**Background**

A consumer toy brand sells radio-controlled aircraft to hobby beginners and teenagers. It wants a jet-shaped mini quadcopter drone: it should look like a twin-finned fighter on the shelf and hover like any small quadcopter. A contract maker that moulds plastics and assembles electronics will build it. The brand already has a 2.4 GHz transmitter and a Micro-B USB charging lead, and packs both with the aircraft.

**Goals**

- Fly for 6 minutes on a charge.
- Lift at least 1.4 times its own weight at half charge, so that a beginner can catch a fall.
- Answer the transmitter at 25 m.
- Show crisp panel lines, a canopy, two fins and two nozzles.
- Keep the blades inside the airframe's outline in plan, so that a bump against a wall does not strike them.
- Let one hand release the battery without a tool, with at most 10 N of finger force. The battery must not go in reversed.
- Use one button on the aircraft to switch on and, pressed in use, to stop all rotors.
- Stop a blocked rotor within 0.5 s, without damage.
- Let a propeller or worn motor be changed with simple hand tools and no soldering.

**Constraints**

- Volume: 100,000 a year.
- Size: at most 260 x 170 x 55 mm, ready to fly, to suit the pack.
- Take-off mass: at most 60 g.
- Use: indoors and in calm, dry gardens. Charging is indoors, at 5 to 40 °C, from a 5 V USB port through the Micro-B lead.
- Falls: no breakage after a 1 m fall onto a hard floor.
- Tooling: moulds open straight, in two halves, without slides.
- Labour: the aircraft's final assembly line has no soldering stations. Soldering is done in the electronics shop.

---

### What the aircraft has to lift

The pieces add up to about 54 g, which leaves room under the 60 g limit. Each rotor then carries 0.054 × 9.81 / 4 = 0.13 N in a hover. The other hard case is the 1 m fall: 0.054 × 9.81 × 1 = 0.53 J, which may all arrive at one motor.

### Fitting four rotors into a fighter

A swept wing is narrow in front, and this decides the rotor pattern. I put one rotor in the nose, one in the tail and one in each wing. The bores are 50 mm, and the battery sits between them.

| Choice | Taken | Rejected | Why it loses |
|---|---|---|---|
| Rotor pattern | Plus | X | With the battery between the left and right pairs, a front rotor's axis lies about 15 mm from this wing's leading edge, even at 170 mm span. Its duct needs 25 mm. |
| Drive | Propeller on the motor shaft | Gear stage | The motor already carries a 45.5 mm propeller. Gears add two wheels and a bearing at each rotor. |
| Airframe | Two thin moulded shells | Foam body on a plastic frame | Panel lines 0.2 mm deep are finer than foam beads. |
| Battery entry | Upward, through the belly | Lengthwise, from the tail | The bay ends at x = 19.6 and the tail duct begins at x = 22, with its motor in the way. |
| Motor leads | Plugs | Solder | A motor change would need an iron. |

The result is 228 x 148 x 48 mm. Nose and tail rotors turn clockwise and wing rotors anticlockwise, so their torques cancel.

### Torque at each rotor

All four motors are 7 x 20 mm coreless types giving 0.7 mN m per ampere. I estimate a hover at 23,600 rpm and 0.72 mN m, just over the 0.7 rated. Thrust and torque both rise with the square of speed, so the 1.1 mN m that I expect at full throttle on a half-charged cell gives 1.1 / 0.72 = 1.5 times the hover thrust. Two bushes inside each motor carry the shaft.

The centre of mass lies an estimated 2.5 mm ahead of the rotor pattern's middle. The nose rotor therefore carries 0.53 × 2.5 / 101 = 0.013 N more, about 10%. That takes its motor to 0.8 mN m, about 14% over its rating.

### Holding a motor on one arm

Each motor stands in a pod on a single arm, 6.4 mm wide, that crosses half the duct. The can's foot presses into a 6.92 mm seat in the lower shell. Its head slips into a 7.1 mm seat in the upper shell, under a lip. Two hooks beside each cup snap into loops on the cap.

The arm is split along its length, so two webs from the lower half rise 2.3 mm into the upper half and run on into the battery bay's box. In the upper shell, the wing ducts' walls are 1.15 mm thick and serve as wing spars; the skin is 0.75 mm.

With a level arm, I estimate that a dead stop on one pod would take the worst corner of its root to about PP's yield. A wider arm would block more of the duct, and at nose and tail the belly leaves no depth below. So the upper half rises 2 mm toward its root, and the blades still pass about 3 mm above it. The two halves' second moment of area at the root grows from about 42 to 67 mm⁴, which takes a third off the stress for the same force. The stiffer arm also stops harder, by up to a fifth, so the corner reaches about 0.65 × 1.2 = 0.8 of yield.

### A battery that a hand can pinch out

The cell is 3.7 V and 300 mAh, good for 30C, or 9 A. It sits in a closed module with its own charger board and Micro-B receptacle, so it charges in or out of the aircraft. A keyed connector on the module's roof meets a header under the flight board, and goes in one way only.

Two sprung leaves, 16 mm wide and 1.1 mm thick, hold the module by four barbs that overlap their ledges by 0.75 mm. With a rigid root, a leaf needs about 6 N at its tab to let go. The root bends too, so I expect about 4 N.

### Current, and what happens when a rotor jams

At full throttle on a full cell, each motor takes at most 1.85 A through a 2.5 A plug. All four take 7.4 A, under the cell's 9 A. The 8 A fuse stands only 8% above the 7.4 A, so whether it holds when warm has to be worked out from its data sheet.

A jammed motor would draw about 5.5 A. A comparator trips at 2.4 A and chops that motor's supply by itself, and the controller stops all motors within 0.3 s. Until then the jammed motor still takes about 3.4 A, more than its plug's continuous rating, so this time limit matters. The button trips the same comparators, so it cuts the motors even if the controller hangs.

Each pair of motor leads turns under its can, lies in two clips in the arm and climbs to its socket. The aerial is a quarter wave, 300 / 2400 / 4 = 0.031 m, with its end tucked into the left leg.

### Pieces and how they are made

At 100,000 a year every plastic piece earns a steel mould.

| Piece | Material | Process | What it asks of the shape |
|---|---|---|---|
| Upper shell | PP | Injection moulding | Snap loops open from above; fins cored hollow |
| Lower shell | PP | Injection moulding | Barbs clear of the cups, so no slides; hollow legs |
| Propellers, 2 of each hand | PP | Injection moulding | Cored hub; blades about 0.85 mm thick |
| Button | ABS | Injection moulding | Parted under its flange |
| Battery case and lid | ABS | Injection moulding, ultrasonic weld | Draft on the leaves; weld ridges on the lid |
| Flight board, charge board | FR4 | Etched, drilled, routed, reflowed | Outlines that fit between the ducts and inside the case |

PP is light and tough, and its hooks bend without cracking. ABS welds well and makes stiffer latches. It creeps, however, so the seated latches carry no preload.

Motors, cell, connectors, switch, lamps and 1.4 mm tapping screws are bought.

### Building it and opening it again

1. Screw the finished flight board into the lower shell, press in the motors, clip down the leads and plug them in. Everything wired is in this open half.
2. Lay the upper shell on its back and drop in the button.
3. Close the shells until eight hooks click, then drive nine screws.
4. Press on the propellers with each cup's foot backed, so that the arm carries no load.
5. Push in the battery module, soldered and welded beforehand.

A fork in the 1.2 mm gap under a hub lifts a propeller off. For a motor, all four propellers come off first, since they stand over the upper shell. Then the screws come out, the hooks are pinched, and a pin through the cup's floor pushes the can out.

### Check against the brief

The model that follows still lacks two things that the weak spots below call for: the rotor guards, and either a lighter airframe or stronger motors with a larger cell. It can't be released until it has both. The verdicts on flight time, lift and mass don't yet count what the guards add in weight, or the air that they block.

| Target | Verdict |
|---|---|
| 6 minutes | Missed narrowly: 0.3 Ah / 3.05 A = 5.9 min, even with the cell fully drained |
| Lift 1.4 times weight | Missed narrowly: 1.5 calculated with all four at full throttle, but 1.1 / 0.8 = 1.38 in level flight, as the nose rotor carries more |
| 25 m radio | To be tested |
| Indoors and calm, dry gardens | To be tested, on short grass too |
| Jet styling | Met: panel lines 0.6 mm wide and 0.2 mm deep, a canopy, two fins and two nozzles |
| Blades inside the outline | Met in plan: 2.2 mm inside the bores |
| Battery by hand, 10 N, one way | To be tested: about 6 N calculated, and the connector's grip adds to the pull. One way only: met, as a reversed module's off-centre connector strikes the bay's roof |
| One button, stops rotors | To be tested: a press cuts all four motors without the controller |
| Blocked rotor, 0.5 s | To be tested: 0.3 s set, and it depends on firmware |
| Repair without solder | Met: a fork frees a propeller; a screwdriver and a pin free a motor, which unplugs |
| 260 x 170 x 55 mm | Met: 228 x 148 x 48 mm |
| 60 g | 54 g estimated; to be weighed |
| Charging at 5 to 40 °C, Micro-B | Micro-B met; 40 °C to be tested, as charging stops above 45 °C and the charger itself warms the cell |
| 1 m fall | To be tested, and doubtful |
| 100,000 a year, no slides, no solder on the line | No slides: met, as each mould parts in two halves. No solder: met, as motors plug in and the rest comes soldered. Volume: cavities and cycle times to be worked out |

Of these weak spots, the arm roots and the battery's fit need tests, and the others a change:

- **Arm roots.** Even with the deeper root, a dead stop on one pod takes its worst corner to about 0.8 of PP's yield. That is an estimate with little to spare. Guards and a larger cell add to the fall's energy, so the root must be recalculated with their mass, and then only drop tests can show whether it is enough.
- **Blade height.** The tips run about 3 mm above the wing's top face, so the ducts guard against walls but not against a finger from above. Each rotor needs an open guard over it that keeps fingers out and comes off for a propeller change. How it seats on each duct's curved rim has to be designed, and its mass and the air it blocks must first be worked out against the flight time and the lift, which both fall short without it.
- **Button.** Blade tips pass 12 mm from it. The transmitter is the normal way to stop, but the guards must also shield a finger that reaches for the button.
- **Weight.** At 54 g, the flight time and the lift in level flight fall just short. A lighter airframe, or stronger motors with a larger cell, has to be worked out together with the guards.
- **Motor torque.** The nose motor hovers about 14% over its rated torque, and the wing motors about 3%, and the guards will add to that. The work on weight and motors has to bring them all back within their rating.
- **Battery fit.** Without preload, the module can move by about 0.3 mm in height. The header's pins still reach 2.5 mm into their socket, but the contacts' wear in flight is to be tested.

design.py (build123d, millimetres) builds the pieces and their assembly, and ends with product, the parts list, where each made piece names the folder of its shop programs. Its other words: bodies: what moves as one, the first standing still; joins: how the copies of a body hold; joints: a tree, each at 0 in the pose drawn; holds_by: the pair that keeps a setting, or hand, or load; stops: copies that meet at the end of a range; cables: drawn only; order: each copy with the way it comes from, and how far; show: about six seconds of the product at work; yearly: how many are made in a year; spec: the ratings, loads, sizes and flows of such a product; drives: what moves each axis; balances: it walks, flies, swims or balances. Part 1 of 2:

FILE: design.py
"""Jet-shaped mini quadcopter: two moulded shells round four ducted rotors. The nose points to -x."""
import math
from functools import cache

from build123d import *


# Mouldings
SKIN, THIN, WALL = 0.75, 0.7, 1.05  # upper skin; lower shell, duct walls, fins, arms and pods; ABS pieces and screw seats
SPAR = 1.15  # the upper wall of each wing duct is that wing's spar
PLAY = 0.2  # between moulded faces that must not bind
SLOPE = math.tan(math.radians(1))  # draft
FLOOR, ROOF, REACH = -15, 65, (370, 210)  # a space that holds the whole craft

# Rotors: place, blade angle at rest, hand (1 turns anticlockwise from above)
NOSE_X, TAIL_X, WING_Y = -54, 47, 38
ROTORS = {"nose": (NOSE_X, 0, 14, -1), "left": (0, -WING_Y, 93, 1), "tail": (TAIL_X, 0, -14, -1), "right": (0, WING_Y, -10, 1)}
DUCT_R = 25

# Heights of the seam between the shells
SEAM, INTAKE_SEAM, ARM_SEAM, NOSE_SEAM = 24, 22, 21, 19
# Lips and tongues of the lower shell rise inside the upper shell's walls
LAP, LAP_PLAY = 1.2, 0.1
LIPS = [(-90, -50, INTAKE_SEAM), (-45.5, -26.5, SEAM)]  # along the sides: from x, to x, seam
DUCT_TONGUES = {"nose": (40, 65, 90, 115, 165), "left": (20, 42), "tail": (45, 85, 125), "right": (20, 42)}  # degrees to each side of the arm
BULKHEADS, SIDE_TONGUES, NOSE_TONGUES = (90, 115), (47, 62), (-128, -108, -96)  # degrees round the nose duct; x; x

# Deck: x, height of the wing plane, rise of the spine over it, width of that rise
CROWN = [(-96, 26, 1.2, 16), (-73, 26.7, 2.4, 22), (-50, 27, 3.8, 29), (-27, 27, 4.8, 25), (-4, 27, 7, 20),
         (19, 27, 5.9, 22), (42, 26.7, 4.6, 27), (65, 26.4, 2.7, 28), (88, 26.2, 1, 28), (111, 26.2, 0, 28)]
# Half outlines from nose to tail; the edges of wings and tailplanes slope down over a band
DECK = [(-83, 12), (-86.4, 22.3), (-58.5, 31), (69, 32.4), (74.6, 17.5), (77.6, 0)]
WING, WING_BANDS = [(-69.5, 0), (-12.2, 74), (20, 74), (54.8, 0)], [7.5, 6, 6, 7.5, 5, 5]
TAILPLANE, TAILPLANE_BANDS = [(27, 19.1), (58, 3.3), (87, 30), (79, 49.6), (58.4, 49.6)], [0.1, 0.1, 4.6, 5.6, 5.4]
RIM_Z, CORNER_R = 25.5, 1.8
BOOM = [(54, 20, 29, 30), (81, 27.4, 28.6, 26.3)]  # x, inner y, outer y, top
FIN = [(39.2, 24.5), (68.6, 24.5), (67.6, 44.5), (64, 48.3), (53.4, 48.3)]  # side view
FIN_Y, FIN_TOP_T, FIN_ROOT_T, FIN_LEAN = 28.9, 3.5, 5.6, 1.6

# Nose: x, half width, top, keel. Canopy: x, half width, top
NOSE = [(-141, 0.7, 19.8, 18.3), (-140.2, 1.5, 20.7, 17.7), (-138, 2.5, 22, 17), (-134, 3.9, 23.8, 16), (-128, 5.5, 26, 14.8),
        (-119, 7.4, 28.5, 13.3), (-108, 9.2, 30.4, 12), (-96, 10.6, 31.4, 11), (-84, 11.6, 31.8, 10.5), (-72, 12.2, 31.8, 10.4)]
CANOPY = [(-123, 2.6, 25), (-116, 4.7, 30), (-108, 6.7, 34.7), (-99, 8.2, 37.8), (-90, 9, 38.8), (-81, 9.4, 38.4), (-72, 9.5, 37.4)]

# Nozzles and their fairings: x, radius
NOZZLE_Y, FLUTES, FLUTE_STEP = 8.7, 5, 21
NOZZLE = [(60, 7.7), (73.5, 7.7), (76.4, 7.2), (77, 6.3), (85.4, 5.6), (86.7, 5.1)]

# Panel lines of one side
LINE_W, LINE_DEPTH = 0.6, 0.2
PANEL_LINES = [
    [(-29.5, 33), (-29.5, 41.8), (-11.3, 65.6), (15, 65.6), (34.8, 23)],
    [(-34.2, 19.2), (-26.7, 27), (-34.2, 35)], [(-33.8, 35), (-41.3, 27), (-33.8, 19.2)],
    [(-27, 24.5), (-27, 0)], [(-19, 23), (-19, 11)], [(-12.4, 6.3), (-12.4, 0)], [(-11.2, 6.3), (-11.2, 0)],
    [(7.2, 6.5), (7.2, 0)], [(8.4, 0), (8.4, 4.3), (24, 4.3)], [(15, 4.3), (15, 16.5)], [(3, 10.8), (15, 10.8)],
    [(27.3, 32.6), (20.5, 21), (32.4, 22)], [(32, 22), (27.1, 32.6)],
    [(-45, 26.6), (-57.6, 26.6), (-80, 20)], [(-79, 14), (-80.5, 21)],
    [(50, 33), (60.8, 43.2), (75, 43.2), (80.5, 29.5)], [(53.3, 33), (59.8, 39.2), (66.5, 39.2)], [(66, 35.5), (77.7, 35.5)],
    [(-76.2, 17), (-78, 19.9)], [(-71.2, 20.2), (-73, 24.4)], [(64.8, 19.8), (69.6, 25)], [(68.4, 17.4), (74.8, 24.8)]]
NOSE_LINES = [[(-133, 1.8), (-115.5, 5.3), (-115, 3.6)], [(-97.5, 0), (-96.5, 4.5), (-93.5, 8.4)]]
FIN_LINE = (55.5, 62.5)  # along each fin's tip

# Belly: its side view, and how far its sides tuck in for each millimetre of depth
BELLY, TUCK = [(-92, 11), (-70, 11.3), (-50, 14.6), (-36, 15.4), (-15, 13.6), (16.5, 13), (21, 17.4), (29, 17.8), (33, 21.2), (45, 22), (80, 22.2)], 0.38
LEG, LEG_Y, LEG_ROOT_T, LEG_TIP_T = [(32, 0), (37.6, 0), (40.6, 4.5), (43.2, 23.5), (27, 23.5), (29.2, 4.5)], 27.8, 4.6, 3.1
NOSE_LEG = [(-93.5, 0), (-89, 0), (-86.5, 4), (-84.5, 18), (-99, 18), (-96, 4)]
VENTS, VENT_Y = (-37, -34.8, -32.6), 24

# Arms and pods
ARM_W, ARM_TOP, ARM_BOTTOM = 6.4, 24.6, 18
ARM_RISE = 2  # the upper half of each arm deepens by this toward its root
ARM_OUTSIDE, ARM_INSIDE = [(0, 0), (DUCT_R - 2.5, 0), (DUCT_R + 0.4, -0.5)], [(0, THIN), (DUCT_R + 2, THIN)]  # the root flares into the duct wall
ARM_DROPS = (3, 0, 0, 0)  # the nose arm, with its seam and hooks, lies lower than the others
ARM_WEB, WEB_RISE, WEB_FOOT = (1.5, 2.4), 2.3, 10  # two webs in each lower arm: their faces, their top over the seam, and where they start to rise
LEAD_CLIPS, CLIP_GAP, ROOT_RIB_Y = (8.5, 18), 1.15, 2.95  # along the arm, for a pair of leads; the ribs behind each upper arm
POD_R, POD_TOP, POD_BOTTOM, GATE_LAND = 4.5, 27.9, 4, 4.65
HOOK_W, HOOK_OUT, HOOK_ROOT, BARB_Z, BARB, HOOK_PLAY = 2.2, 6, 15.5, 22.35, 0.5, 0.1
LOOP_W, LOOP_OUT = 4.2, 6.85

# Motor 0720: tight in its cup, a slip fit in its cap
MOTOR_D, MOTOR_L, MOTOR_Z, SHAFT_D, SHAFT_L, GRIP, CAP_PLAY = 7, 20, 27, 1, 5, 0.08, 0.1

# Propeller: radius, leading and trailing edge from the blade's axis, blade angle, thickness
HUB_D, HUB_H, DOME_H, FORK_GAP = 7.4, 2.7, 3.3, 1.2  # a fork under the hub lifts it off
BLADE = [(2.6, 1.3, 1.7, 30, 1.4), (5, 1.4, 2.4, 29, 1.1), (8, 2.1, 3.8, 26, 0.95), (11, 2.5, 4.9, 22, 0.9), (14, 2.5, 5.1, 19, 0.85), (17, 2.5, 4, 16, 0.85),
         (20, 2.1, 2.6, 15, 0.85), (22.7, 1.5, 1, 14, 0.8)]  # no thinner than PP fills
BLADE_Z, BLADE_EDGE, CAMBER = 1.5, 0.3, 0.05
AEROFOIL = [(0.07, 0.75), (0.18, 0.9), (0.4, 0.97), (0.7, 1), (0.87, 0.94), (0.95, 0.78)]  # share of the chord from the trailing edge, share of the thickness
SHAFT_GRIP, SHAFT_LAND, SHAFT_PLAY = 0.09, 1.5, 0.04  # three short flats that are still tight if moulded 0.05 large, and the bore round them
MARK_ROW, MARK_R = BLADE[2], 1.2  # a triangle on clockwise blades, a square on anticlockwise ones

# Button and its switch
BUTTON_X, BUTTON_D, BUTTON_TOP = -4, 7, 34.2
BUTTON_SEAT, BUTTON_PLAY = 31.6, 0.35  # its flange, and the room over it that keeps the switch from being held down
SWITCH_H, SWITCH_BODY_H, BUTTON_TRAVEL = 2.5, 1.8, 0.15  # PTS810

# Tapping screws 1.4 and their bosses
SCREW_D, PILOT_D, BOSS_D, BOSS_Z, WELL_D = 1.4, 1.1, 3.2, 21.5, 4
# x, y, depth of the pilot, and play in the collar: one pair locates the shells, the others leave room for unlike shrinkage
SCREW_ROWS = [(-120, 0, 5.6, 0.3), (-78.5, 16.5, 5, 0.3), (-27, 19.8, 6.3, 0.1), (24.3, 20.5, 6.3, 0.3), (78.5, NOZZLE_Y, 7.4, 0.3)]
SHELL_SCREWS = [(x, s * y, depth, play) for x, y, depth, play in SCREW_ROWS for s in ((-1, 1) if y else (1,))]

# Flight board, on the roof of the battery bay
BOARD_Z, BOARD_T, SWITCH_RIB_T = 26.5, 0.8, 1.1
BOARD = [(-25, 15), (-17, 15), (-7, 9.8), (6.5, 9.8), (10, 12), (18, 12)]
BOARD_SCREWS, BOARD_PEGS, BOARD_HOLE_D, PEG_D = [(-15.8, 8.8), (-15.8, -8.8), (15, -8.8)], [(15, 8.8), (BUTTON_X, -7.6)], 1.6, 1.4
# Motor sockets on the board: place, and the way their wires leave
SOCKETS = {"nose": (-20, 0, 180), "left": (0, -5.8, -90), "tail": (14.2, 0, 0), "right": (0, 5.8, 90)}
SOCKET_H, PLUG_MOUTH, POLE_PITCH, LEAD_D, LEAD_BEND = 1.6, 2.65, 1.2, 0.6, 1.9
AERIAL_PAD, AERIAL_HOLE_D = (16.6, -5.4), 0.6
LAMPS, LAMP_Z, LAMP_D, LAMP_PITCH, LAMP_HOLE_D = [(-21.5, -13.4), (-21.5, 13.4)], 17.4, 3, 2.54, 0.9  # they hang from the board into the belly

# Battery module; heights are over its underside
PACK_X, PACK_Z, PACK_L, PACK_W, PACK_H, PACK_LEAD_IN = -3.25, 10.6, 41, 19.8, 10.5, 0.8
CELL, CELL_GUARD = (30, 17, 7.5), (2, 15, 3.5)  # pouch 751730, and the taped protection board at its end
LATCH_W, LATCH_T, LATCH_GAP, LATCH_Z, LATCH_CATCH, BARB_W = 16, 1.1, 1.2, 0.1, 0.75, 2.6
TAB_W, TAB_FOOT, TAB_LIP, STOP_W, STOP_Z = 8.4, -6.3, 2.4, 10, -0.8
WELD_W, WELD_RIDGE = 0.5, 0.3
# The charge board stands across the module's front; places on it are (across to the left, up) from its middle
CHARGER, CHARGER_X = (17.4, 8.2), -15.3
USB, USB_AT = (7.4, 2.5, 5), (3.6, -1.35)  # Micro-B receptacle, which opens downward
PLUG, PLUG_Y, PLUG_TOP, HEADER_H, PIN_PITCH, PIN_D, PIN_HOLE_D = (3, 4.8), 5, 25.3, 4, 2, 0.8, 1
PLUG_TAIL_V, CELL_LEAD_V, SENSOR_LEAD_U, CHARGE_LAMP = 2.2, -1.3, -2, (-3.2, -3)

# Battery bay
BAY_RIM, BAY_FLARE, END_PLAY, LEDGE_T, LEDGE_DEPTH = 11.5, 0.5, 0.15, 1.1, 1.2
BAY_WINDOWS, BAY_WINDOW_Y = (-10, 7.6), 6.4  # in the bay's roof, to save weight

PACK_LEAN = 0.6 * SLOPE  # draft of the module and its bay
LATCH_OUT = PACK_L / 2 - PACK_LEAN * PACK_H + LATCH_GAP + LATCH_T  # outer face of a latch at its root
CELL_X = PACK_L / 2 - WALL - 0.7 - CELL[0] / 2
CHARGER_PLACE = Plane((PACK_X + CHARGER_X, 0, PACK_Z + PACK_H / 2), x_dir=(0, -1, 0), z_dir=(-1, 0, 0)).location
PLUG_X = PACK_X + CHARGER_X - BOARD_T - PLUG[0] / 2
BAY_END, BAY_SIDE, BAY_TOP = LATCH_OUT + END_PLAY, PACK_W / 2 + PLAY, PACK_Z + PACK_H + PLAY
BOARD_TOP, PROP_Z = BOARD_Z + BOARD_T, POD_TOP + FORK_GAP
POD_PLACES = [Location((x, y, 0), math.degrees(math.atan2(-y, -x))) for x, y, _, _ in ROTORS.values()]  # x points along the arm, inward
PODS = list(zip(POD_PLACES, ARM_DROPS))
UP = (Align.CENTER, Align.CENTER, Align.MIN)
BELOW, ABOVE, ALONG = (0, 0, -1), (0, 0, 1), (1, 0, 0)


def both(half):
    """A whole outline, anticlockwise, from its +y half."""
    return [*[(x, -y) for x, y in half if y], *half[::-1]]


def inset(points, depth):
    """An anticlockwise outline moved inward, by one depth or by one for each edge."""
    depths = depth if isinstance(depth, list) else [depth] * len(points)
    lines = []
    for (ax, ay), (bx, by), d in zip(points, points[1:] + points[:1], depths):
        nx, ny, _ = Vector(ay - by, bx - ax).normalized()
        lines.append((nx, ny, nx * ax + ny * ay + d))
    return [((c * e - b * f) / (a * e - b * d), (a * f - c * d) / (a * e - b * d)) for (a, b, c), (d, e, f) in zip(lines[-1:] + lines[:-1], lines)]


def oblong(x0, x1, half):
    return both([(x0, half), (x1, half)])


def rounded(points, radius, z):
    """The edges of an outline at height z, in order, its corners rounded."""
    corners, arcs = [Vector(x, y, z) for x, y in points], []
    if not radius:
        return [Edge.make_line(a, b) for a, b in zip(corners, corners[1:] + corners[:1])]
    for before, corner, after in zip(corners[-1:] + corners[:-1], corners, corners[1:] + corners[:1]):
        into, onward = (corner - before).normalized(), (after - corner).normalized()
        reach = radius * math.tan(math.radians(into.get_angle(onward)) / 2)
        arcs.append(Edge.make_tangent_arc(corner - into * reach, into, corner + onward * reach))
    return [edge for arc, following in zip(arcs, arcs[1:] + arcs[:1]) for edge in (arc, Edge.make_line(arc @ 1, following @ 0))]


def stack(points, levels, radius=0):
    """A solid through an outline at several levels (z, inset), with flat sides and rounded corners."""
    rings = [rounded(inset(points, depth), radius, z) for z, depth in levels]
    sides = [Face(Wire.make_polygon([a @ 0, a @ 1, b @ 1, b @ 0])) if a.geom_type == GeomType.LINE else Face.make_surface_from_curves(a, b)
             for ring, following in zip(rings, rings[1:]) for a, b in zip(ring, following)]
    return Solid(Shell([Face(Wire(rings[0])), *sides, Face(Wire(rings[-1]))])).fix()


def drafted(points, wide_z, narrow_z, radius=0):
    """An outline drawn from wide_z to narrow_z with draft."""
    return stack(points, [(wide_z, 0), (narrow_z, SLOPE * abs(narrow_z - wide_z))], radius)


def turned(profile):
    """A solid of revolution about z from (radius, z)."""
    with BuildPart() as solid:
        with BuildSketch(Plane.XZ):
            Polygon(*profile, align=None)
        revolve(axis=Axis.Z)
    return solid.part


def pin(d, wide_z, narrow_z):
    """A round boss or hole with draft, d across at its narrow end."""
    return turned([(0, wide_z), (d / 2 + SLOPE * abs(narrow_z - wide_z), wide_z), (d / 2, narrow_z), (0, narrow_z)])


def slab(profile, half):
    """A side view (x, z) drawn out to both sides."""
    with BuildPart() as solid:
        with BuildSketch(Plane.XZ):
            Polygon(*profile, align=None)
        extrude(amount=half, both=True)
    return solid.part


def blade_plate(profile, root_z, tip_z, root_t, tip_t, wall=0):
    """A fin or leg that thins toward its tip; with wall, the hollow in it."""
    reach = 1 if tip_z > root_z else -1
    depths = [-1 if wall and a[1] == b[1] == root_z else wall for a, b in zip(profile, profile[1:] + profile[:1])]
    half = lambda z: (root_t + (tip_t - root_t) * (z - root_z) / (tip_z - root_z)) / 2 - wall
    low, high = root_z - 2 * reach, tip_z + reach
    with BuildPart() as plate:
        with BuildSketch(Plane.XZ) as side:
            Polygon(*inset(profile, depths), align=None)
            fillet([v for v in side.vertices() if abs(v.Y - root_z) > 2], 3 - wall)
        extrude(amount=root_t, both=True)
        with BuildSketch(Plane.YZ):
            Polygon((-half(low), low), (half(low), low), (half(high), high), (-half(high), high), align=None)
        extrude(amount=150, both=True, mode=Mode.INTERSECT)
        if not wall:
            fillet([e for e in plate.edges() if abs(e.center().Y) > 1 and abs(e.center().Z - root_z) > 0.1 and min(v.Y for v in e.vertices()) * max(v.Y for v in e.vertices()) > 0], 0.8)
    return plate.part


def arched(rows, fullness, wall=0):
    """A smooth body along x through half-round sections (x, half width, crest), standing on the nose's seam; with wall, the hollow in it."""
    guide, sections = Edge.make_spline([Vector(row) for row in rows]), []
    rounds = [(math.cos(t), math.sin(t)) for t in (n * math.pi / 12 for n in range(13))]
    rounds = [(c / size, s / size) for c, s in rounds for size in [(abs(c) ** fullness + abs(s) ** fullness) ** (1 / fullness)]]
    for k in range(25):
        (x, half, crest), (along, wider, higher) = guide @ (k / 24), guide % (k / 24)
        way = math.copysign(1, crest - NOSE_SEAM)
        base = NOSE_SEAM - 0.1 * (crest - NOSE_SEAM)
        half, crest = half - wall * math.hypot(1, wider / along), crest - way * wall * math.hypot(1, higher / along)
        points = [Vector(x, half * c * (1 - 0.06 * s), base + (crest - base) * s) for c, s in rounds]
        foot = Wire.make_polygon([points[-1], points[-1] - (0, 0, way), points[0] - (0, 0, way), points[0]], close=False)
        sections.append(Wire([Edge.make_spline(points, parameters=list(range(13))), *foot.edges()]))
    return Solid.make_loft(sections)


@cache
def crown(drop=0):
    """All that lies under the deck's top face, lowered by drop."""
    height = lambda y, plane, rise, width: plane - drop + rise * (0.25 * math.exp(-(y / 7) ** 2) + 0.75 * math.exp(-(y / width) ** 2))
    top = Face.make_surface_from_array_of_points([[(x, y, height(y, *row)) for y in range(80, -81, -4)] for x, *row in CROWN], tol=0.04, min_deg=3, max_deg=3)
    return Solid.extrude(top, (0, 0, -25))


def deck_plan(wall=0):
    """The fuselage's upright sides and their chamfer."""
    knee = RIM_Z - 0.4 * wall
    return stack(both(DECK), [(14, wall - SLOPE * (SEAM - 14)), (knee, wall + SLOPE * (knee - SEAM)), (knee + 3.8, wall + 3.8), (40, wall + 4)], 1.2)


def fuselage_rib():
    """The fuselage's side, carried on under the wings and tailplanes to meet the lower shell."""
    lean = lambda z: SLOPE * (z - SEAM)
    return stack(both(DECK), [(z, -0.02 - lean(z) / 2) for z in (18, 38)], 1.2) - stack(both(DECK), [(z, SKIN + 0.03 + lean(z)) for z in (17, 39)], 1.2)


def wing_plan(points, bands, wall=0):
    """A wing or tailplane: its rim, and the band that climbs from there through the crown."""
    return stack(points, [(20, wall - 0.1), (RIM_Z - wall + 0.25 * wall, wall), (RIM_Z - 0.8 * wall + 3, [wall + 2 * b for b in bands]), (36, [wall + 2 * b + 0.2 for b in bands])], CORNER_R - wall)


def wings(wall=0):
    tailplane = wing_plan(TAILPLANE, TAILPLANE_BANDS, wall)
    return [wing_plan(both(WING), WING_BANDS, wall), tailplane, tailplane.mirror(Plane.XZ)]


def ducts(way, wall=0, wing_wall=0):
    """The four bores, opening upward (1) or downward (-1) from the seam; with walls, the back of these."""
    return [Pos(x, y) * turned([(0, 2), *[(DUCT_R + (wing_wall if y else wall) + way * SLOPE * (z - (ARM_SEAM if x < 0 else SEAM - 1)), z) for z in (2, 46)], (0, 46)]) for x, y, _, _ in ROTORS.values()]


def nozzles(wall=0):
    """Both nozzles with their fairings; with wall, their hollows and the recesses behind their end walls."""
    (x0, _), (x1, r1) = NOZZLE[0], NOZZLE[-1]
    profile = [(r - wall, x - 0.7 * wall * (r > 6)) for x, r in NOZZLE[:-1 if wall else None]]
    if wall:
        profile[-1] = (profile[-1][0], x1 - 1.4)
    end = profile[-1][1] + 0.3  # the end wall is a flat cone, for draft
    one = turned([(0, x0), *profile, (0, end)]).rotate(Axis.Z, 90).rotate(Axis.Y, 90)
    return [Pos(0, s * NOZZLE_Y, SEAM) * one.rotate(Axis.X, 37) for s in (-1, 1)]


def arm(crest, *stations):
    """Half an arm along x, from the seam to its crest, through stations (x, depth under its outside)."""
    way = math.copysign(1, crest - ARM_SEAM)
    with BuildPart() as solid:
        for x, wall in stations:
            half = ARM_W / 2 - wall
            top = crest - way * wall + (ARM_RISE * x / DUCT_R if way > 0 else 0)
            with BuildSketch(Plane.YZ.offset(x)) as section:
                Polygon((-half - 0.05, ARM_SEAM - way), (half + 0.05, ARM_SEAM - way), (half - 0.15, top), (0.15 - half, top), align=None)
                fillet([v for v in section.vertices() if abs(v.Y - ARM_SEAM + way) > 0.1], (2.4 if way > 0 else 1.5) - wall)
        loft(ruled=True)
    return solid.part


def ribbons(lines):
    """Upright strips along the panel lines of both sides."""
    with BuildPart() as strips:
        with BuildSketch(Plane.XY.offset(NOSE_SEAM + 1)):
            for line in lines:
                (ax, ay), (bx, by), (cx, cy), (dx, dy) = *line[:2], *line[-2:]
                frame = [(ax + ay - by, ay + bx - ax), *line, (dx + cy - dy, dy + dx - cx), (500, 300)]
                left, right = (inset(frame, [0, *[side * LINE_W / 2] * (len(line) - 1), 0, 0, 0])[1:-2] for side in (1, -1))
                Polygon(*right, *left[::-1], align=None)
            mirror(about=Plane.XZ)
        extrude(amount=22)
    return strips.part


@cache
def above_seam():
    """All that lies above the seam, which steps down at the intakes, the nose and the arms."""
    with BuildPart() as space:
        with Locations((0, 0, SEAM)):
            Box(*REACH, ROOF - SEAM, align=UP)
        add(slab([(-170, SEAM + 1), (-168, INTAKE_SEAM), (-49, INTAKE_SEAM), (-45, SEAM + 1)], 36) & stack(oblong(-172, -40, 34), [(20, 0.5), (26, -0.5)]))
        add(stack(oblong(-160, -76, 13), [(NOSE_SEAM, 0), (SEAM + 1, -7)]))
        add(slab([(-90, NOSE_SEAM), (-72, NOSE_SEAM), (-52, ARM_SEAM), (-20, ARM_SEAM), (-20, 30), (-90, 30)], 40) & Pos(NOSE_X, 0) * pin(2 * DUCT_R + 3.4, 26, 17))
        add(stack(oblong(-6, 6, WING_Y + 8), [(ARM_SEAM, 0), (SEAM + 1, -3.5)]))
        add(stack(oblong(18, 34, 12), [(ARM_SEAM, 0), (SEAM + 1, [-7, -1, -7, -1])]))
        add(POD_PLACES[0] * stack(oblong(12, DUCT_R + 1.8, 5), [(ARM_SEAM - ARM_DROPS[0], 0), (SEAM + 1, -1.5)]))
        for place, drop in PODS:
            add(place * stack(oblong(-9, 15, 9), [(ARM_SEAM - drop, 0), (SEAM + 1, -1.5)]))
    return space.part


@cache
def pod_cap(drop):
    """Upper half of an arm and its motor cap, with two snap loops and four cooling windows."""
    with BuildPart() as cap:
        with BuildSketch(Plane.XZ) as profile:
            Polygon((0, ARM_SEAM - drop - 1), (POD_R + 0.02, ARM_SEAM - drop - 1), (POD_R - 0.12, POD_TOP), (0, POD_TOP), align=None)
            fillet(profile.vertices().group_by(Axis.Y)[-1].sort_by(Axis.X)[-1], 1.2)
        revolve(axis=Axis.Z)
        add(Pos(0, 0, -drop) * arm(ARM_TOP, *ARM_OUTSIDE))
        loop = slab([(3, ARM_SEAM - 1), (LOOP_OUT + 0.02, ARM_SEAM - 1), (LOOP_OUT - 0.02, BARB_Z + 0.4), (5.6, 25.6), (3, 27)], LOOP_W) & drafted(oblong(0, 9, LOOP_W / 2), ARM_SEAM - 1, POD_TOP)
        loop -= drafted(oblong(POD_R - 0.05, HOOK_OUT + 0.2, HOOK_W / 2 + 0.25), POD_TOP, ARM_SEAM - 2)
        loop -= drafted(oblong(5, 9, HOOK_W / 2 + 0.25), POD_TOP, BARB_Z - HOOK_PLAY)
        add([Pos(0, 0, -drop) * loop.rotate(Axis.Z, turn) for turn in (-90, 90)])
        add([drafted(oblong(2.7, 6, 0.9), POD_TOP + 1, 25.2).rotate(Axis.Z, turn) for turn in (-135, -45, 45, 135)], mode=Mode.SUBTRACT)
        add(pin(3, POD_TOP + 1, MOTOR_Z - 1), mode=Mode.SUBTRACT)
    return cap.part


@cache
def pod_cap_hollow(drop):
    seat, seam, lip = (MOTOR_D + CAP_PLAY) / 2, ARM_SEAM - drop, MOTOR_Z + CAP_PLAY
    with BuildPart() as hollow:
        add(turned([(0, seam - 1), (seat + 0.3, seam - 1), (seat + 0.3, seam), (seat + 0.1, seam + 0.6), (seat, MOTOR_Z - 2), (seat, lip), (0, lip)]))  # seat for the 7 mm motor can
        add(Pos(0, 0, -drop) * arm(ARM_TOP, *ARM_INSIDE))
    return hollow.part


@cache
def hook(drop):
    """A snap hook on its rib, beside a motor cup."""
    root, catch = HOOK_ROOT - drop, BARB_Z - drop
    with BuildPart() as snap:
        add(slab([(3.8, 6.5), (HOOK_OUT - 0.3, 6.5), (HOOK_OUT, catch), (HOOK_OUT + BARB, catch), (HOOK_OUT + BARB, catch + 0.3), (HOOK_OUT - 0.15, catch + 1.6),
                  (HOOK_OUT - 0.75, catch + 1.6), (HOOK_OUT - 0.85, root), (3.8, root)], HOOK_W))
        add(stack(oblong(2, 9, HOOK_W / 2), [(6, 0.18), (ARM_SEAM - drop, 0), (catch + 2, 0.06)]), mode=Mode.INTERSECT)
    return snap.part


@cache
def free_hook(drop):
    """A hook from its root up, and the space under its barb."""
    under_barb = drafted(oblong(HOOK_OUT - 0.3, HOOK_OUT + 2, HOOK_W / 2 - 0.01), ARM_SEAM - 1 - drop, BARB_Z - drop)
    return (hook(drop) & Pos(0, 0, HOOK_ROOT - drop) * Solid.make_cylinder(9, 12)) + under_barb


@cache
def pod_cup(drop):
    """Lower half of an arm and its motor cup, with a bulge for the leads."""
    seam = ARM_SEAM - drop
    with BuildPart() as cup:
        with BuildSketch(Plane.XZ) as profile:
            Polygon((0, POD_BOTTOM), (POD_R - 0.01 * (seam + 1 - POD_BOTTOM), POD_BOTTOM), (POD_R + 0.01, seam + 1), (0, seam + 1), align=None)
            fillet(profile.vertices().group_by(Axis.Y)[0].sort_by(Axis.X)[-1], 0.9)
        revolve(axis=Axis.Z)
        add(Pos(0, 0, -drop) * arm(ARM_BOTTOM, *ARM_OUTSIDE))
        add(drafted(oblong(0, 6.7, 2.55), seam - 1, POD_BOTTOM, 1.4))
        add(drafted(oblong(-GATE_LAND, -3, 1.1), seam + 1, seam - 2.4))  # a flat land for the gate
        add([hook(drop).rotate(Axis.Z, turn) for turn in (-90, 90)])
        add(Pos(-1, 0) * pin(2, POD_BOTTOM - 1, POD_BOTTOM + THIN + 0.1), mode=Mode.SUBTRACT)  # lets air in, and a pin push a worn motor out
    return cup.part


@cache
def pod_cup_hollow(drop):
    """The foot of the 7 mm can is pressed down to a ledge; the slot for the leads lets the seat spring."""
    seat, ledge = (MOTOR_D - GRIP) / 2, MOTOR_Z - MOTOR_L
    seam, root = ARM_SEAM - drop, HOOK_ROOT - drop
    with BuildPart() as hollow:
        add(turned([(0, POD_BOTTOM + THIN), (2.7, POD_BOTTOM + THIN), (2.75, ledge), (seat, ledge), (seat, ledge + 3), (seat + 0.1, ledge + 3.6), (MOTOR_D / 2 + 0.16, seam - 0.4), (MOTOR_D / 2 + 0.4, seam + 0.1), (0, seam + 0.1)]))
        add(Pos(0, 0, -drop) * arm(ARM_BOTTOM, *ARM_INSIDE))
        add(drafted(oblong(0, 6.7 - THIN, 2.55 - THIN), seam - 1, POD_BOTTOM + THIN, 0.6))
        slit = drafted(oblong(3.9, HOOK_OUT - 0.7, HOOK_W / 2 + 0.2), seam + 0.5, root) - turned([(0, root - 1), (POD_R - 0.06, root - 1), (POD_R - 0.14, seam + 1), (0, seam + 1)])
        add([slit.rotate(Axis.Z, turn) for turn in (-90, 90)])
    return hollow.part


def to_bay(place):
    """The way from a motor along its arm to the outside of the battery bay."""
    x, y, _ = place.position
    return abs(y) - BAY_SIDE - THIN if y else abs(x - PACK_X) - BAY_END - THIN


def arm_webs(place, drop):
    """Two webs that lap into the upper half of an arm, and run on through the duct wall into the battery bay's box."""
    seam, (inner, outer), end = ARM_SEAM - drop, ARM_WEB, to_bay(place) + 0.3
    top, floor, root, belly = seam + WEB_RISE, ARM_BOTTOM - drop + 0.3, DUCT_R + 0.3, 12
    with BuildPart() as webs:
        with BuildSketch(Plane.YZ):
            Polygon((inner - 0.15, belly), (outer + 0.35, belly), (outer + 0.25, seam), (outer, seam), (outer - 0.08, seam + LAP), (outer - 0.5, top), (inner, top), align=None)
        extrude(amount=end)
        add(slab([(6.6, floor), (root, floor), (root, belly), (end, belly), (end, top), (WEB_FOOT + 9, top), (WEB_FOOT, seam + LAP / 2), (6.7, seam + LAP / 2)], ARM_W), mode=Mode.INTERSECT)
        if top < BAY_TOP:
            with Locations((0, inner + THIN / 2 + 0.05)):
                add(stack(oblong(root, end, THIN / 2), [(seam, -0.04), (BAY_TOP + THIN - 0.1, [0, 0, 0, SPAR])]))
        for x in LEAD_CLIPS:
            with BuildSketch(Plane.YZ.offset(x)):
                Polygon((CLIP_GAP / 2, floor), (inner + 0.2, floor), (inner + 0.2, seam + 0.4), (inner - 0.3, seam + 0.4), (CLIP_GAP / 2, seam - 0.4), align=None)
            extrude(amount=THIN)
        mirror(about=Plane.XZ)
    return place * webs.part


def root_ribs(place, drop):
    """Two ribs that tie the upper half of an arm to the deck, clear of the battery bay and the flight board.."""
    start, low, end, over = DUCT_R + 0.4, ARM_SEAM - drop, to_bay(place) - PLAY, BOARD_TOP + SOCKET_H + 0.8
    with BuildPart() as ribs:
        add(slab([(start, low), (end - 0.1, low), (end, BAY_TOP + THIN + 0.5), (end + 0.9, BAY_TOP + THIN + 1), (end + 1, over), (end + 6, over + 2.5), (end + 6.2, 36), (start, 36)], ARM_W))
        add(Pos(0, ROOT_RIB_Y) * stack(oblong(20, 40, THIN / 2), [(low - 1, 0), (36, -0.16)]), mode=Mode.INTERSECT)
        mirror(about=Plane.XZ)
    return place * ribs.part


def hand_mark(hand, low, high):
    """The mark of a rotor's hand: a triangle for clockwise, a square for anticlockwise."""
    with BuildPart() as mark:
        with BuildSketch(Plane.XY.offset(low)):
            RegularPolygon(MARK_R, 4 if hand > 0 else 3)
        extrude(amount=high - low)
    return mark.part


def fins(wall=0):
    root = FIN[0][1]
    fin = blade_plate(FIN, root, FIN[-1][1], FIN_ROOT_T, FIN_TOP_T, wall)
    if not wall:
        fin -= drafted(oblong(*FIN_LINE, LINE_W / 2), FIN[-1][1] + 1, FIN[-1][1] - LINE_DEPTH)
    return [Pos(0, s * FIN_Y) * fin.rotate(Axis((0, 0, root), (1, 0, 0)), -s * FIN_LEAN) for s in (-1, 1)]


def boom():
    """The ridge that runs aft from a fin."""
    with BuildPart() as ridge:
        for x, inner, outer, top in BOOM:
            with BuildSketch(Plane.YZ.offset(x)):
                Polygon((inner - 1.4, RIM_Z + 0.3), (outer + 0.8, RIM_Z + 0.3), (outer - 0.8, top), (inner + (outer - inner - 1.2) * 0.7, top), align=None)
        loft(ruled=True)
    return ridge.part


@cache
def upper_outside():
    """The upper shell as a solid form, carried on below its seam."""
    nose_rows = [(x, half, top) for x, half, top, _ in NOSE]
    with BuildPart() as nose:
        add([arched(nose_rows, 2.4), arched(CANOPY, 2.1)])
        add(ribbons(NOSE_LINES) - arched(nose_rows[2:], 2.4, LINE_DEPTH) - arched(CANOPY, 2.1, LINE_DEPTH), mode=Mode.SUBTRACT)
    with BuildPart() as form:
        add([deck_plan(), *wings()])
        add(crown(), mode=Mode.INTERSECT)
        add(ribbons(PANEL_LINES) - crown(LINE_DEPTH), mode=Mode.SUBTRACT)
        add(nose.part)
        add(nozzles())
        add([boom(), boom().mirror(Plane.XZ)])
        add(fins())
        add(flutes(), mode=Mode.SUBTRACT)
        add(ducts(1), mode=Mode.SUBTRACT)
        add([place * pod_cap(drop) for place, drop in PODS])
        with Locations((BUTTON_X, 0)):
            add(pin(BUTTON_D + 0.45, BUTTON_TOP + 1, BUTTON_SEAT - 1), mode=Mode.SUBTRACT)
    return form.part


def flutes():
    """The grooves along the top of each nozzle."""
    (x0, r0), (x1, r1) = NOZZLE[3:5]
    grooves = []
    for k in range(FLUTES):
        turn = math.radians(FLUTE_STEP * (k - FLUTES // 2))
        with BuildPart() as groove:
            for x in (x0 + 0.3, NOZZLE[-1][0] + 0.5):
                r = r0 + (r1 - r0) * (x - x0) / (x1 - x0) - 0.25
                with BuildSketch(Plane.YZ.offset(x)):
                    with Locations(Location((r * math.sin(turn), SEAM + r * math.cos(turn)), -0.6 * math.degrees(turn))):
                        Polygon((-0.2, 0), (0.2, 0), (0.8, 0.9), (-0.8, 0.9), align=None)
            loft(ruled=True)
        grooves += [Pos(0, s * NOZZLE_Y) * groove.part for s in (-1, 1)]
    return grooves


@cache
def upper_inside():
    """All that lies under the upper shell: its hollows less the bosses, and the space below the seam."""
    with BuildPart() as room:
        add(wings(SKIN))
        add(fuselage_rib(), mode=Mode.SUBTRACT)
        add(deck_plan(SKIN))
        add(crown(SKIN), mode=Mode.INTERSECT)
        add([arched([(x, half, top) for x, half, top, _ in NOSE[2:]], 2.4, SKIN), arched(CANOPY, 2.1, SKIN)])
        add(nozzles(SKIN))
        add(fins(THIN))
        add(ducts(1, THIN, SPAR), mode=Mode.SUBTRACT)
        add([place * pod_cap_hollow(drop) for place, drop in PODS])
        add(Pos(0, 0, FLOOR) * Solid.make_box(*REACH, SEAM + 0.5 - FLOOR).translate((-REACH[0] / 2, -REACH[1] / 2, 0)) - above_seam())
        # Screw bosses, the arms' ribs and the button's collar
        add([Pos(x, y) * pin(BOSS_D, 40, BOSS_Z) for x, y, _, _ in SHELL_SCREWS], mode=Mode.SUBTRACT)
        add([Pos(x, y, BOSS_Z) * pilot_hole(depth) for x, y, depth, _ in SHELL_SCREWS])
        add([root_ribs(*pod) for pod in PODS], mode=Mode.SUBTRACT)
        with Locations((BUTTON_X, 0)):
            add(pin(BUTTON_D + 2.3, 40, BUTTON_SEAT + BUTTON_PLAY), mode=Mode.SUBTRACT)
    return room.part


def pilot_hole(depth):
    """For a tapping screw that enters upward at z = 0."""
    return turned([(0, -0.1), (PILOT_D / 2 + 0.3, -0.1), (PILOT_D / 2, 0.3), (PILOT_D / 2, depth), (0, depth)])


def make_upper_shell():
    with BuildPart() as shell:
        add(upper_outside())
        add(upper_inside(), mode=Mode.SUBTRACT)
    return shell.part


def hull(wall=0):
    """The fuselage under the seam: sides that tuck in, down to the belly line. The intakes' fronts stay upright down to the nose's seam."""
    knee, chin, outline = INTAKE_SEAM - 0.3 + 0.2 * wall, NOSE_SEAM - 0.3 + 0.2 * wall, both(DECK)
    tops = [chin if max(a[0], b[0]) <= DECK[0][0] else knee for a, b in zip(outline, outline[1:] + outline[:1])]
    depths = lambda z: [wall + SLOPE * (SEAM - max(z, top)) + (TUCK + 0.006 * wall) * max(top - z, 0) for top in tops]
    with BuildPart() as solid:
        add(stack(outline, [(z, depths(z)) for z in (10, chin, knee, 27)], 1.2))
        side = [*BELLY, (BELLY[-1][0], 30), (BELLY[0][0], 30)]
        add(slab(inset(side, wall), 40), mode=Mode.INTERSECT)
    return solid.part


def legs(wall=0):
    rear = blade_plate(LEG, LEG[3][1], 0, LEG_ROOT_T, LEG_TIP_T, wall)
    return [Pos(0, -LEG_Y) * rear, Pos(0, LEG_Y) * rear, blade_plate(NOSE_LEG, NOSE_LEG[3][1], 0, LEG_ROOT_T, LEG_TIP_T, wall)]


def bay(wall=0):
    """The pocket for the battery module, with a flared mouth; with wall, the box round it inside the hull."""
    lean = lambda z: -PACK_LEAN * (BAY_TOP - z) - wall
    mouth = [(BAY_RIM, lean(BAY_RIM))] if wall else [(BAY_RIM - 0.1, lean(BAY_RIM) - BAY_FLARE), (BAY_RIM + 2 * BAY_FLARE, lean(BAY_RIM + 2 * BAY_FLARE))]
    return Pos(PACK_X, 0) * stack(oblong(-BAY_END, BAY_END, BAY_SIDE), [*mouth, (BAY_TOP + wall, -wall)], 0.5 + wall)


def bay_rim():
    """The bay's wall where it stands out of the belly."""
    return Pos(PACK_X, 0) * stack(oblong(-BAY_END, BAY_END, BAY_SIDE), [(z, -THIN - BAY_FLARE - SLOPE * (z - BAY_RIM)) for z in (BAY_RIM, BAY_TOP)], 0.5 + THIN)


def barb_pockets(wall=0):
    """A pocket for each of the four barbs, open to the bay; its floor is the ledge that the barb rests on. With wall, the housing that carries this ledge on three sides."""
    face, half = BAY_END + PACK_LEAN * (BAY_TOP - PACK_Z), BARB_W / 2 + 0.3
    if wall:
        foot, outside = PACK_Z - LEDGE_T, face + LEDGE_DEPTH + wall
        one = slab([(face + BAY_FLARE, foot), (outside - 0.3, foot), (outside, foot + 0.3), (outside + 0.1, 18), (face - PACK_LEAN * (18 - PACK_Z) + 0.3, 18),
                    (face - PACK_LEAN * 2.4 + 0.3, PACK_Z + 2.5), (face - PACK_LEAN * 2.4, PACK_Z + 2.4), (face, foot + BAY_FLARE)], 5)
        one &= drafted(oblong(15, 30, half + wall + 0.15), 18, foot - 0.1)
    else:
        one = stack(oblong(face - 0.3, face + LEDGE_DEPTH, half), [(PACK_Z, 0), (BAY_TOP + 2, -PACK_LEAN * (BAY_TOP + 2 - PACK_Z))])
    return [Pos(PACK_X, 0) * (Pos(0, s * (LATCH_W - BARB_W) / 2) * one).rotate(Axis.Z, turn) for s in (-1, 1) for turn in (0, 180)]


@cache
def lower_outside():
    """The lower shell as a solid form, carried on above its seam."""
    with BuildPart() as form:
        add(hull())
        add(arched([(x, half, keel) for x, half, _, keel in NOSE], 2.4))
        add(nozzles())
        add(legs())
        add(ducts(-1), mode=Mode.SUBTRACT)
        add([place * pod_cup(drop) for place, drop in PODS])
        # Stock for the arms' webs, the battery bay, screw wells, lamp holes, vents and the mark under each arm
        stock = [place * Pos(0, 0, ARM_SEAM - drop - 0.2) * stack(oblong(5, DUCT_R + 0.5, ARM_WEB[1] + 0.35), [(0, 0), (WEB_RISE + 0.5, 0)]) for place, drop in PODS]
        add([*stock, board_mounts(), bay_rim(), Pos(SHELL_SCREWS[0][:2]) * well(16, SHELL_SCREWS[0][3])])
        add(bay(), mode=Mode.SUBTRACT)
        add([*barb_pockets(THIN), *[place * Pos(DUCT_R / 2, 0, ARM_BOTTOM - drop) * hand_mark(row[3], -LINE_DEPTH, 0.1) for (place, drop), row in zip(PODS, ROTORS.values())]])
        port = Pos(PLUG_X, PLUG_Y) * drafted(oblong(-PLUG[0] / 2 - 0.4, PLUG[0] / 2 + 0.4, PLUG[1] / 2 + 0.4), BAY_TOP - 1, BAY_TOP + 2, 0.5)
        windows = [Pos(x, s * BAY_WINDOW_Y) * drafted(oblong(-3.5, 3.5, 2.6), BAY_TOP - 1, BAY_TOP + 2, 1.2) for x in BAY_WINDOWS for s in (-1, 1)]
        wells = [Pos(x, y) * pin(WELL_D, 8, BOSS_Z - WALL) for x, y, _, _ in SHELL_SCREWS]
        lamps = [Pos(x, y) * pin(LAMP_D + 2 * PLAY, 12, 16.5) for x, y in LAMPS]
        vents = [Pos(x, s * VENT_Y) * drafted(oblong(-0.6, 0.6, 2), 12, 17, 0.45) for x in VENTS for s in (-1, 1)]
        add([port, *windows, *wells, *lamps, *vents], mode=Mode.SUBTRACT)
    return form.part


def well(foot, play):
    """The wall round a screw's well, with a collar that takes the upper shell's boss."""
    r, bore = WELL_D / 2 + THIN, BOSS_D / 2 + play
    return turned([(0, foot), (r + SLOPE * (BOSS_Z - foot), foot), (r, BOSS_Z), (r - 0.1, BOSS_Z + 0.9), (bore + 0.25, BOSS_Z + 0.9), (bore, BOSS_Z + 0.6), (bore, BOSS_Z), (0, BOSS_Z)])


def lips(face):
    """The lips along both sides, from the intakes to the wing ducts; face is how far they lie behind the upper wall."""
    rings = []
    for x0, x1, seam in LIPS:
        front, back, top = SKIN + face, SKIN + LAP_PLAY + THIN, seam + LAP
        ring = stack(both(DECK), [(16, front - SLOPE * (seam - 16)), (top - 0.5, front + 0.02), (top, front + 0.3)], 1.2)
        ring -= stack(both(DECK), [(15, back + SLOPE * (top - 15)), (top + 1, back)], 0.7)
        rings += [ring & Pos(0, s * 26.5) * stack(oblong(x0, x1, 8), [(14, -0.2), (top + 1, 0)]) for s in (-1, 1)]
    return rings


def tongue(seam, face, reach=1.2):
    """A rib square to a wall, x pointing away from that wall's back, with a ramp that guides the upper shell home."""
    top = seam + LAP
    with BuildPart() as rib:
        add(slab([(face - SLOPE * (seam - 10), 10), (reach + 0.25, 10), (reach, top), (face + 0.5, top), (face + 0.1, seam + LAP / 2), (face, seam)], 1))
        add(stack(oblong(-2, 10, THIN / 2), [(9, -0.13), (top + 1, 0)]), mode=Mode.INTERSECT)
    return rib.part


def tongues(face):
    """The tongues round the ducts, along the tail's sides and along the nose; face is how far they lie behind the upper wall."""
    ribs = []
    for (name, angles), place in zip(DUCT_TONGUES.items(), POD_PLACES):
        wall = SPAR if place.position.Y else THIN
        for angle in angles:
            x = NOSE_X + DUCT_R * math.cos(math.radians(angle))
            seam = min(max(NOSE_SEAM + (x + 72) / 10, NOSE_SEAM), ARM_SEAM) if name == "nose" else SEAM
            rib = tongue(seam, face if face > 0 else face + THIN - wall, 6 if face < 0 and name == "nose" and angle in BULKHEADS else 1.2)
            ribs += [place * Rot(0, 0, s * angle) * Pos(DUCT_R + wall, 0) * rib for s in (-1, 1)]
    (x0, y0), (x1, y1) = DECK[2:4]
    sides = [(x, y0 + (y1 - y0) * (x - x0) / (x1 - x0), SEAM) for x in SIDE_TONGUES] + [(x, half - 0.1, NOSE_SEAM) for x, half, _, _ in NOSE if x in NOSE_TONGUES]
    return ribs + [Location((x, s * (y - SKIN - 0.05), 0), -90 * s) * tongue(seam, face) for x, y, seam in sides for s in (-1, 1)]


def board_mounts():
    """Bosses, pegs and a rib right under the switch: they stand on the bay's roof and carry the flight board."""
    foot = BAY_TOP + THIN / 2
    with BuildPart() as mounts:
        with Locations(*BOARD_SCREWS):
            add(pin(BOSS_D - 0.2, foot, BOARD_Z))
            add(Pos(0, 0, BOARD_Z) * pilot_hole(BOARD_Z - BAY_TOP - THIN - 0.1).mirror(Plane.XY), mode=Mode.SUBTRACT)
        with Locations(*BOARD_PEGS):
            add(turned([(0, foot), (1.15, foot), (1.1, BOARD_Z), (PEG_D / 2, BOARD_Z), (PEG_D / 2, BOARD_TOP + 0.1), (PEG_D / 2 - 0.3, BOARD_TOP + 0.5), (0, BOARD_TOP + 0.5)]))
        with Locations((BUTTON_X, 0)):
            add(stack(oblong(-SWITCH_RIB_T / 2, SWITCH_RIB_T / 2, BAY_SIDE + THIN - 0.1), [(foot, 0), (BOARD_Z, [1, 0.05, 1, 0.05])]))
    return mounts.part


@cache
def lower_inside():
    """All that lies over the lower shell: its hollows and the space above the seam, less all that stands in them."""
    with BuildPart() as room:
        add(hull(THIN))
        add(arched([(x, half, keel) for x, half, _, keel in NOSE[2:]], 2.4, THIN))
        add(nozzles(THIN))
        add(legs(THIN))
        add(ducts(-1, THIN, THIN), mode=Mode.SUBTRACT)
        # Lips and tongues grow out of the walls under the seam, and stand back above it
        add([*lips(-0.4), *tongues(-0.4)], mode=Mode.SUBTRACT)
        add(above_seam())
        add([*lips(LAP_PLAY), *tongues(LAP_PLAY)], mode=Mode.SUBTRACT)
        add([place * pod_cup_hollow(drop) for place, drop in PODS])
        add([place * free_hook(drop).rotate(Axis.Z, turn) for place, drop in PODS for turn in (-90, 90)], mode=Mode.SUBTRACT)
        # The battery bay and all that it carries, and the screws' wells
        add(bay(THIN), mode=Mode.SUBTRACT)
        add(barb_pockets())
        add([*[arm_webs(*pod) for pod in PODS], board_mounts(), *[Pos(x, y) * well(9, play) for x, y, _, play in SHELL_SCREWS]], mode=Mode.SUBTRACT)
        add([Pos(x, y) * pin(SCREW_D + 2 * min(play, 0.25), BOSS_Z + 1, BOSS_Z - WALL - 0.2) for x, y, _, play in SHELL_SCREWS])
    return room.part


def make_lower_shell():
    with BuildPart() as shell:
        add(lower_outside())
        add(lower_inside(), mode=Mode.SUBTRACT)
    return shell.part


def blade_point(row, across, lift):
    """A point of the anticlockwise blade on +x: across is 0 at the trailing edge and 1 at the leading edge; lift is over the camber line."""
    r, lead, trail, angle, _ = row
    y = -trail + across * (lead + trail)
    return Vector(r, y, BLADE_Z + (y + 0.3 * (trail - lead)) * math.tan(math.radians(angle)) + 4 * CAMBER * (lead + trail) * (across * (1 - across) - 0.15) + lift)


def blade():
    """A cambered aerofoil that runs out to thin edges."""
    sections, knots = [], [0, *[across for across, _ in AEROFOIL], 1]
    for row in BLADE:
        depths = [BLADE_EDGE, *[share * row[4] for _, share in AEROFOIL], BLADE_EDGE]
        top, under = ([blade_point(row, a, way * t / 2) for a, t in zip(knots, depths)] for way in (1, -1))
        sections.append(Wire([Edge.make_spline(top, parameters=knots), Edge.make_line(top[-1], under[-1]), Edge.make_spline(under[::-1], parameters=[1 - k for k in knots[::-1]]), Edge.make_line(under[0], top[0])]))
    return Solid.make_loft(sections)


def propeller_form(hand):
    """A propeller before its hub is cored, with the mark of its hand raised on each blade."""
    *_, angle, thickness = MARK_ROW
    at = blade_point(MARK_ROW, 0.6, thickness / 2)
    mark = Pos(at.X, at.Y) * hand_mark(hand, -1, HUB_H + DOME_H) & Location(at, (angle, 0, 0)) * slab([(-2, -0.45), (2, -0.45), (2, 0.15), (-2, 0.15)], 2)
    with BuildPart() as propeller:
        with BuildSketch(Plane.XZ):
            with BuildLine():
                Polyline((0, HUB_H + DOME_H), (0, 0), (HUB_D / 2, 0), (HUB_D / 2, HUB_H))
                EllipticalCenterArc((0, HUB_H), HUB_D / 2, DOME_H, start_angle=0, arc_size=90)
            make_face()
        revolve(axis=Axis.Z)
        with PolarLocations(0, 2):
            add([blade(), mark])
        if hand < 0:
            mirror(about=Plane.XZ, mode=Mode.REPLACE)
    return propeller.part


def hub_hollow():
    """The bore for the 1 mm motor shaft, whose flats crush without straining the hub, and the ring that cores the hub round it."""
    flat, guide, depth = (SHAFT_D - SHAFT_GRIP) / 2, (SHAFT_D + SHAFT_PLAY) / 2, MOTOR_Z + SHAFT_L - PROP_Z
    land = depth - SHAFT_LAND
    with BuildPart() as bore:
        add(turned([(0, -0.1), (guide + 0.3, -0.1), (guide, 0.2), (guide, depth), (0, depth)]))
        with PolarLocations(0, 3):
            add(slab([(guide + 0.1, land - 0.7), (guide + 0.1, depth + 0.1), (flat, depth + 0.1), (flat, land)], 0.3), mode=Mode.SUBTRACT)
    return [bore.part, turned([(1.4, -0.1), (2.75, -0.1), (2.65, HUB_H + 0.7), (2.1, HUB_H + 1.5), (1.5, HUB_H + 1.8)])]


def make_propeller_ccw():
    with BuildPart() as propeller:
        add(propeller_form(1))
        add(hub_hollow(), mode=Mode.SUBTRACT)
    return propeller.part


def make_propeller_cw():
    with BuildPart() as propeller:
        add(propeller_form(-1))
        add(hub_hollow(), mode=Mode.SUBTRACT)
    return propeller.part


def make_button():
    """z = 0 is the top of its flange."""
    top, foot = BUTTON_TOP - BUTTON_SEAT, BOARD_TOP + SWITCH_H - BUTTON_SEAT
    r = BUTTON_D / 2
    with BuildPart() as button:
        with BuildSketch(Plane.XZ) as profile:
            Polygon((0, foot), (0.85, foot), (0.95, top - 1.1), (r - 1, top - 1.1), (r - 0.9, -WALL), (r + 0.9, -WALL), (r + 0.9, 0), (r, 0), (r - 0.05, top), (0, top), align=None)
            fillet(profile.vertices().group_by(Axis.Y)[-1].sort_by(Axis.X)[-1], 0.5)
        revolve(axis=Axis.Z)
        with BuildSketch(Plane.XY.offset(top)):  # a sunk, broken ring for the fingertip
            Circle(2.4)
            Circle(1.8, mode=Mode.SUBTRACT)
            with Locations((2, 0)):
                Rectangle(2, 2, mode=Mode.SUBTRACT)
            with Locations((1.3, 0)):
                SlotOverall(2.6, 0.6)
        extrude(amount=-LINE_DEPTH, mode=Mode.SUBTRACT)
    return button.part


def pack_outline():
    return oblong(-PACK_L / 2, PACK_L / 2, PACK_W / 2)

def pack_hollow():
    """The room in the case, open downward: it leaves a tenth of the cell's thickness free for swelling. Ribs on each side slot the charge board and stop the cell."""
    roof, rib_t = PACK_H - WALL, 0.9
    with BuildPart() as room:
        add(stack(pack_outline(), [(STOP_Z - 1, [WALL - PACK_LEAN * (WALL + 1 - STOP_Z) + more for more in (0, 0.1, 0, 0.1)]), (roof, [WALL + PACK_LEAN * (roof - WALL) + more for more in (0, 0.1, 0, 0.1)])], 0.4))
        ribs = (CHARGER_X - BOARD_T - 0.05 - rib_t / 2 - 0.1, CHARGER_X + 0.05 + rib_t / 2 + 0.1, CELL_X - CELL[0] / 2 - rib_t / 2 - 0.4)
        with Locations(*[(x, s * PACK_W / 2) for x in ribs for s in (-1, 1)]):
            add(stack(oblong(-rib_t / 2, rib_t / 2, 2), [(WALL + 0.3, 0.25), (WALL + 0.9, 0), (roof + 0.1, -0.09)]), mode=Mode.SUBTRACT)
    return room.part


def latch_gap():
    """The slot behind a latch; it ends in a full radius at the latch's root."""
    root, middle, low = PACK_H - WALL - LATCH_GAP / 2, LATCH_OUT - LATCH_T - LATCH_GAP / 2, TAB_FOOT - 1
    half = LATCH_GAP / 2 + PACK_LEAN * (root - low)
    with BuildPart() as gap:
        with BuildSketch(Plane.XZ):
            with BuildLine():
                Polyline((middle - LATCH_GAP / 2, root), (middle - half, low), (middle + half, low), (middle + LATCH_GAP / 2, root))
                ThreePointArc((middle + LATCH_GAP / 2, root), (middle, PACK_H - WALL), (middle - LATCH_GAP / 2, root))
            make_face()
        extrude(amount=LATCH_W / 2 + 0.2, both=True)
    return gap.part


def latch():
    """A wide leaf that hangs from the case's top, with a barb at each corner and a stepped tab that ends in a lip for the fingertip.
    It lets go at 4 N, and meets the tongue of the end wall 0.3 further on, at a strain of 1.3%."""
    face = lambda z, out=0: (LATCH_OUT + PACK_LEAN * (PACK_H - z) + out, z)
    barb, back = END_PLAY + LATCH_CATCH, -LATCH_T - 0.3
    with BuildPart() as leaf:
        with BuildSketch(Plane.XZ) as side:
            Polygon((PACK_L / 2 - WALL, PACK_H), (PACK_L / 2 - WALL, PACK_H - WALL - 1), face(PACK_H - WALL - 1, back), face(LATCH_Z, back), face(LATCH_Z), face(PACK_H), align=None)
            fillet(side.vertices().sort_by_distance(face(PACK_H))[0], LATCH_T + LATCH_GAP / 2)
        extrude(amount=LATCH_W, both=True)
        with Locations((0, (LATCH_W - BARB_W) / 2 + 0.2), (0, (BARB_W - LATCH_W) / 2 - 0.2)):
            add(slab([face(LATCH_Z, -0.3), face(LATCH_Z, barb), face(LATCH_Z + 0.4, barb), face(LATCH_Z + 2.6), face(LATCH_Z + 2.6, -0.3)], BARB_W / 2 + 0.2))
        add(drafted(oblong(10, 30, LATCH_W / 2), LATCH_Z - 0.1, PACK_H + 0.1), mode=Mode.INTERSECT)
        steps = [face(z, out) for z, out in ((TAB_FOOT + 1, TAB_LIP), (TAB_FOOT + 1.2, 1.5), (-3.9, 1.5), (-3.7, 1.1), (-2.6, 1.1), (-2.4, 0.7), (STOP_Z, 0.7), (LATCH_Z + 0.7, 0))]
        tab = slab([face(LATCH_Z + 0.7, back), face(STOP_Z - 0.2, back), face(STOP_Z - 0.2, -LATCH_T), face(TAB_FOOT, 0.2), face(TAB_FOOT, TAB_LIP), *steps], TAB_W)
        add(tab & drafted(oblong(10, 30, TAB_W / 2), LATCH_Z + 1, TAB_FOOT - 0.1))
    return leaf.part


def weld_ridges(melted):
    """A ridge along each side of the lid directs the horn's energy; melted, it fills a rebate of half its height in the case's rim."""
    half, y = WELD_W / 2, PACK_W / 2 - WALL + WELD_W / 2 - 0.05
    with BuildPart() as ridges:
        with BuildSketch(Plane.YZ):
            with Locations((-y, WALL), (y, WALL)):
                Polygon((-half, 0), (half, 0), *([(half, WELD_RIDGE / 2), (-half, WELD_RIDGE / 2)] if melted else [(0, WELD_RIDGE)]), align=None)
        extrude(amount=PACK_L / 2 - 1.5, both=True)
    return ridges.part


def make_battery_case():
    """A tub that opens downward."""
    shoulder = PACK_H - PACK_LEAD_IN
    with BuildPart() as case:
        add(stack(pack_outline(), [(WALL, 0), (shoulder, PACK_LEAN * (shoulder - WALL)), (PACK_H, PACK_LEAD_IN + PACK_LEAN * PACK_H)], 1.3))
        add(stack(oblong(-PACK_L / 2, PACK_L / 2, STOP_W / 2), [(STOP_Z, 0.05), (WALL, 0)]))
        with PolarLocations(0, 2):
            add(latch())
            add(latch_gap(), mode=Mode.SUBTRACT)
        add([pack_hollow(), Pos(PLUG_X - PACK_X, PLUG_Y) * keyed(0.1, PACK_H - WALL - 0.1, PACK_H + 0.1), weld_ridges(melted=True)], mode=Mode.SUBTRACT)
    return case.part


def make_battery_lid(melted=True):
    """As welded, or as moulded."""
    face = CHARGER_X - BOARD_T
    with BuildPart() as lid:
        with BuildSketch():
            RectangleRounded(PACK_L, PACK_W, 1.3)
            with Locations((-PACK_L / 2, 0), (PACK_L / 2, 0)):
                Rectangle(2 * (WALL + PLAY), STOP_W + PLAY, mode=Mode.SUBTRACT)
            with Locations((face + PLAY, -USB_AT[0])):
                Rectangle(USB[1] + 1, USB[0] + 2 * PLAY, align=(Align.MAX, Align.CENTER), mode=Mode.SUBTRACT)
            with Locations((face - 1, -CHARGE_LAMP[0])):
                RectangleRounded(1.8, 2.6, 0.6, mode=Mode.SUBTRACT)
        extrude(amount=WALL)
        chamfer(lid.edges().group_by(Axis.Z)[0], 0.3)
        add(weld_ridges(melted))
    return lid.part


def keyed(play, z0, z1):
    """The section of the battery socket, 2.0 mm pitch: two cut corners let it in one way only."""
    x, y = PLUG[0] / 2, PLUG[1] / 2
    return stack(both([(-x, y), (x - 0.8, y), (x, y - 0.8)]), [(z0, -play), (z1, -play)])


def make_flight_board():
    with BuildPart() as board:
        with BuildSketch() as outline:
            Polygon(*both(BOARD), align=None)
            fillet(outline.vertices(), 1)
            with Locations(*BOARD_SCREWS, *BOARD_PEGS):
                Circle(BOARD_HOLE_D / 2, mode=Mode.SUBTRACT)
            with Locations((PLUG_X, PLUG_Y)), GridLocations(0, PIN_PITCH, 1, 2):
                Circle(PIN_HOLE_D / 2, mode=Mode.SUBTRACT)
            with Locations(*LAMPS), GridLocations(LAMP_PITCH, 0, 2, 1):
                Circle(LAMP_HOLE_D / 2, mode=Mode.SUBTRACT)
        extrude(amount=BOARD_T)
    return board.part


def make_charge_board():
    """Its top side faces the nose."""
    with BuildPart() as board:
        with BuildSketch():
            RectangleRounded(*CHARGER, 0.5)
            with Locations((-PLUG_Y, PLUG_TAIL_V), (-PLUG_Y, CELL_LEAD_V)), GridLocations(PIN_PITCH, 0, 2, 1):
                Circle(PIN_HOLE_D / 2, mode=Mode.SUBTRACT)
            with Locations((SENSOR_LEAD_U, CELL_LEAD_V)):
                Circle(PIN_HOLE_D / 2, mode=Mode.SUBTRACT)
        extrude(amount=BOARD_T)
    return board.part
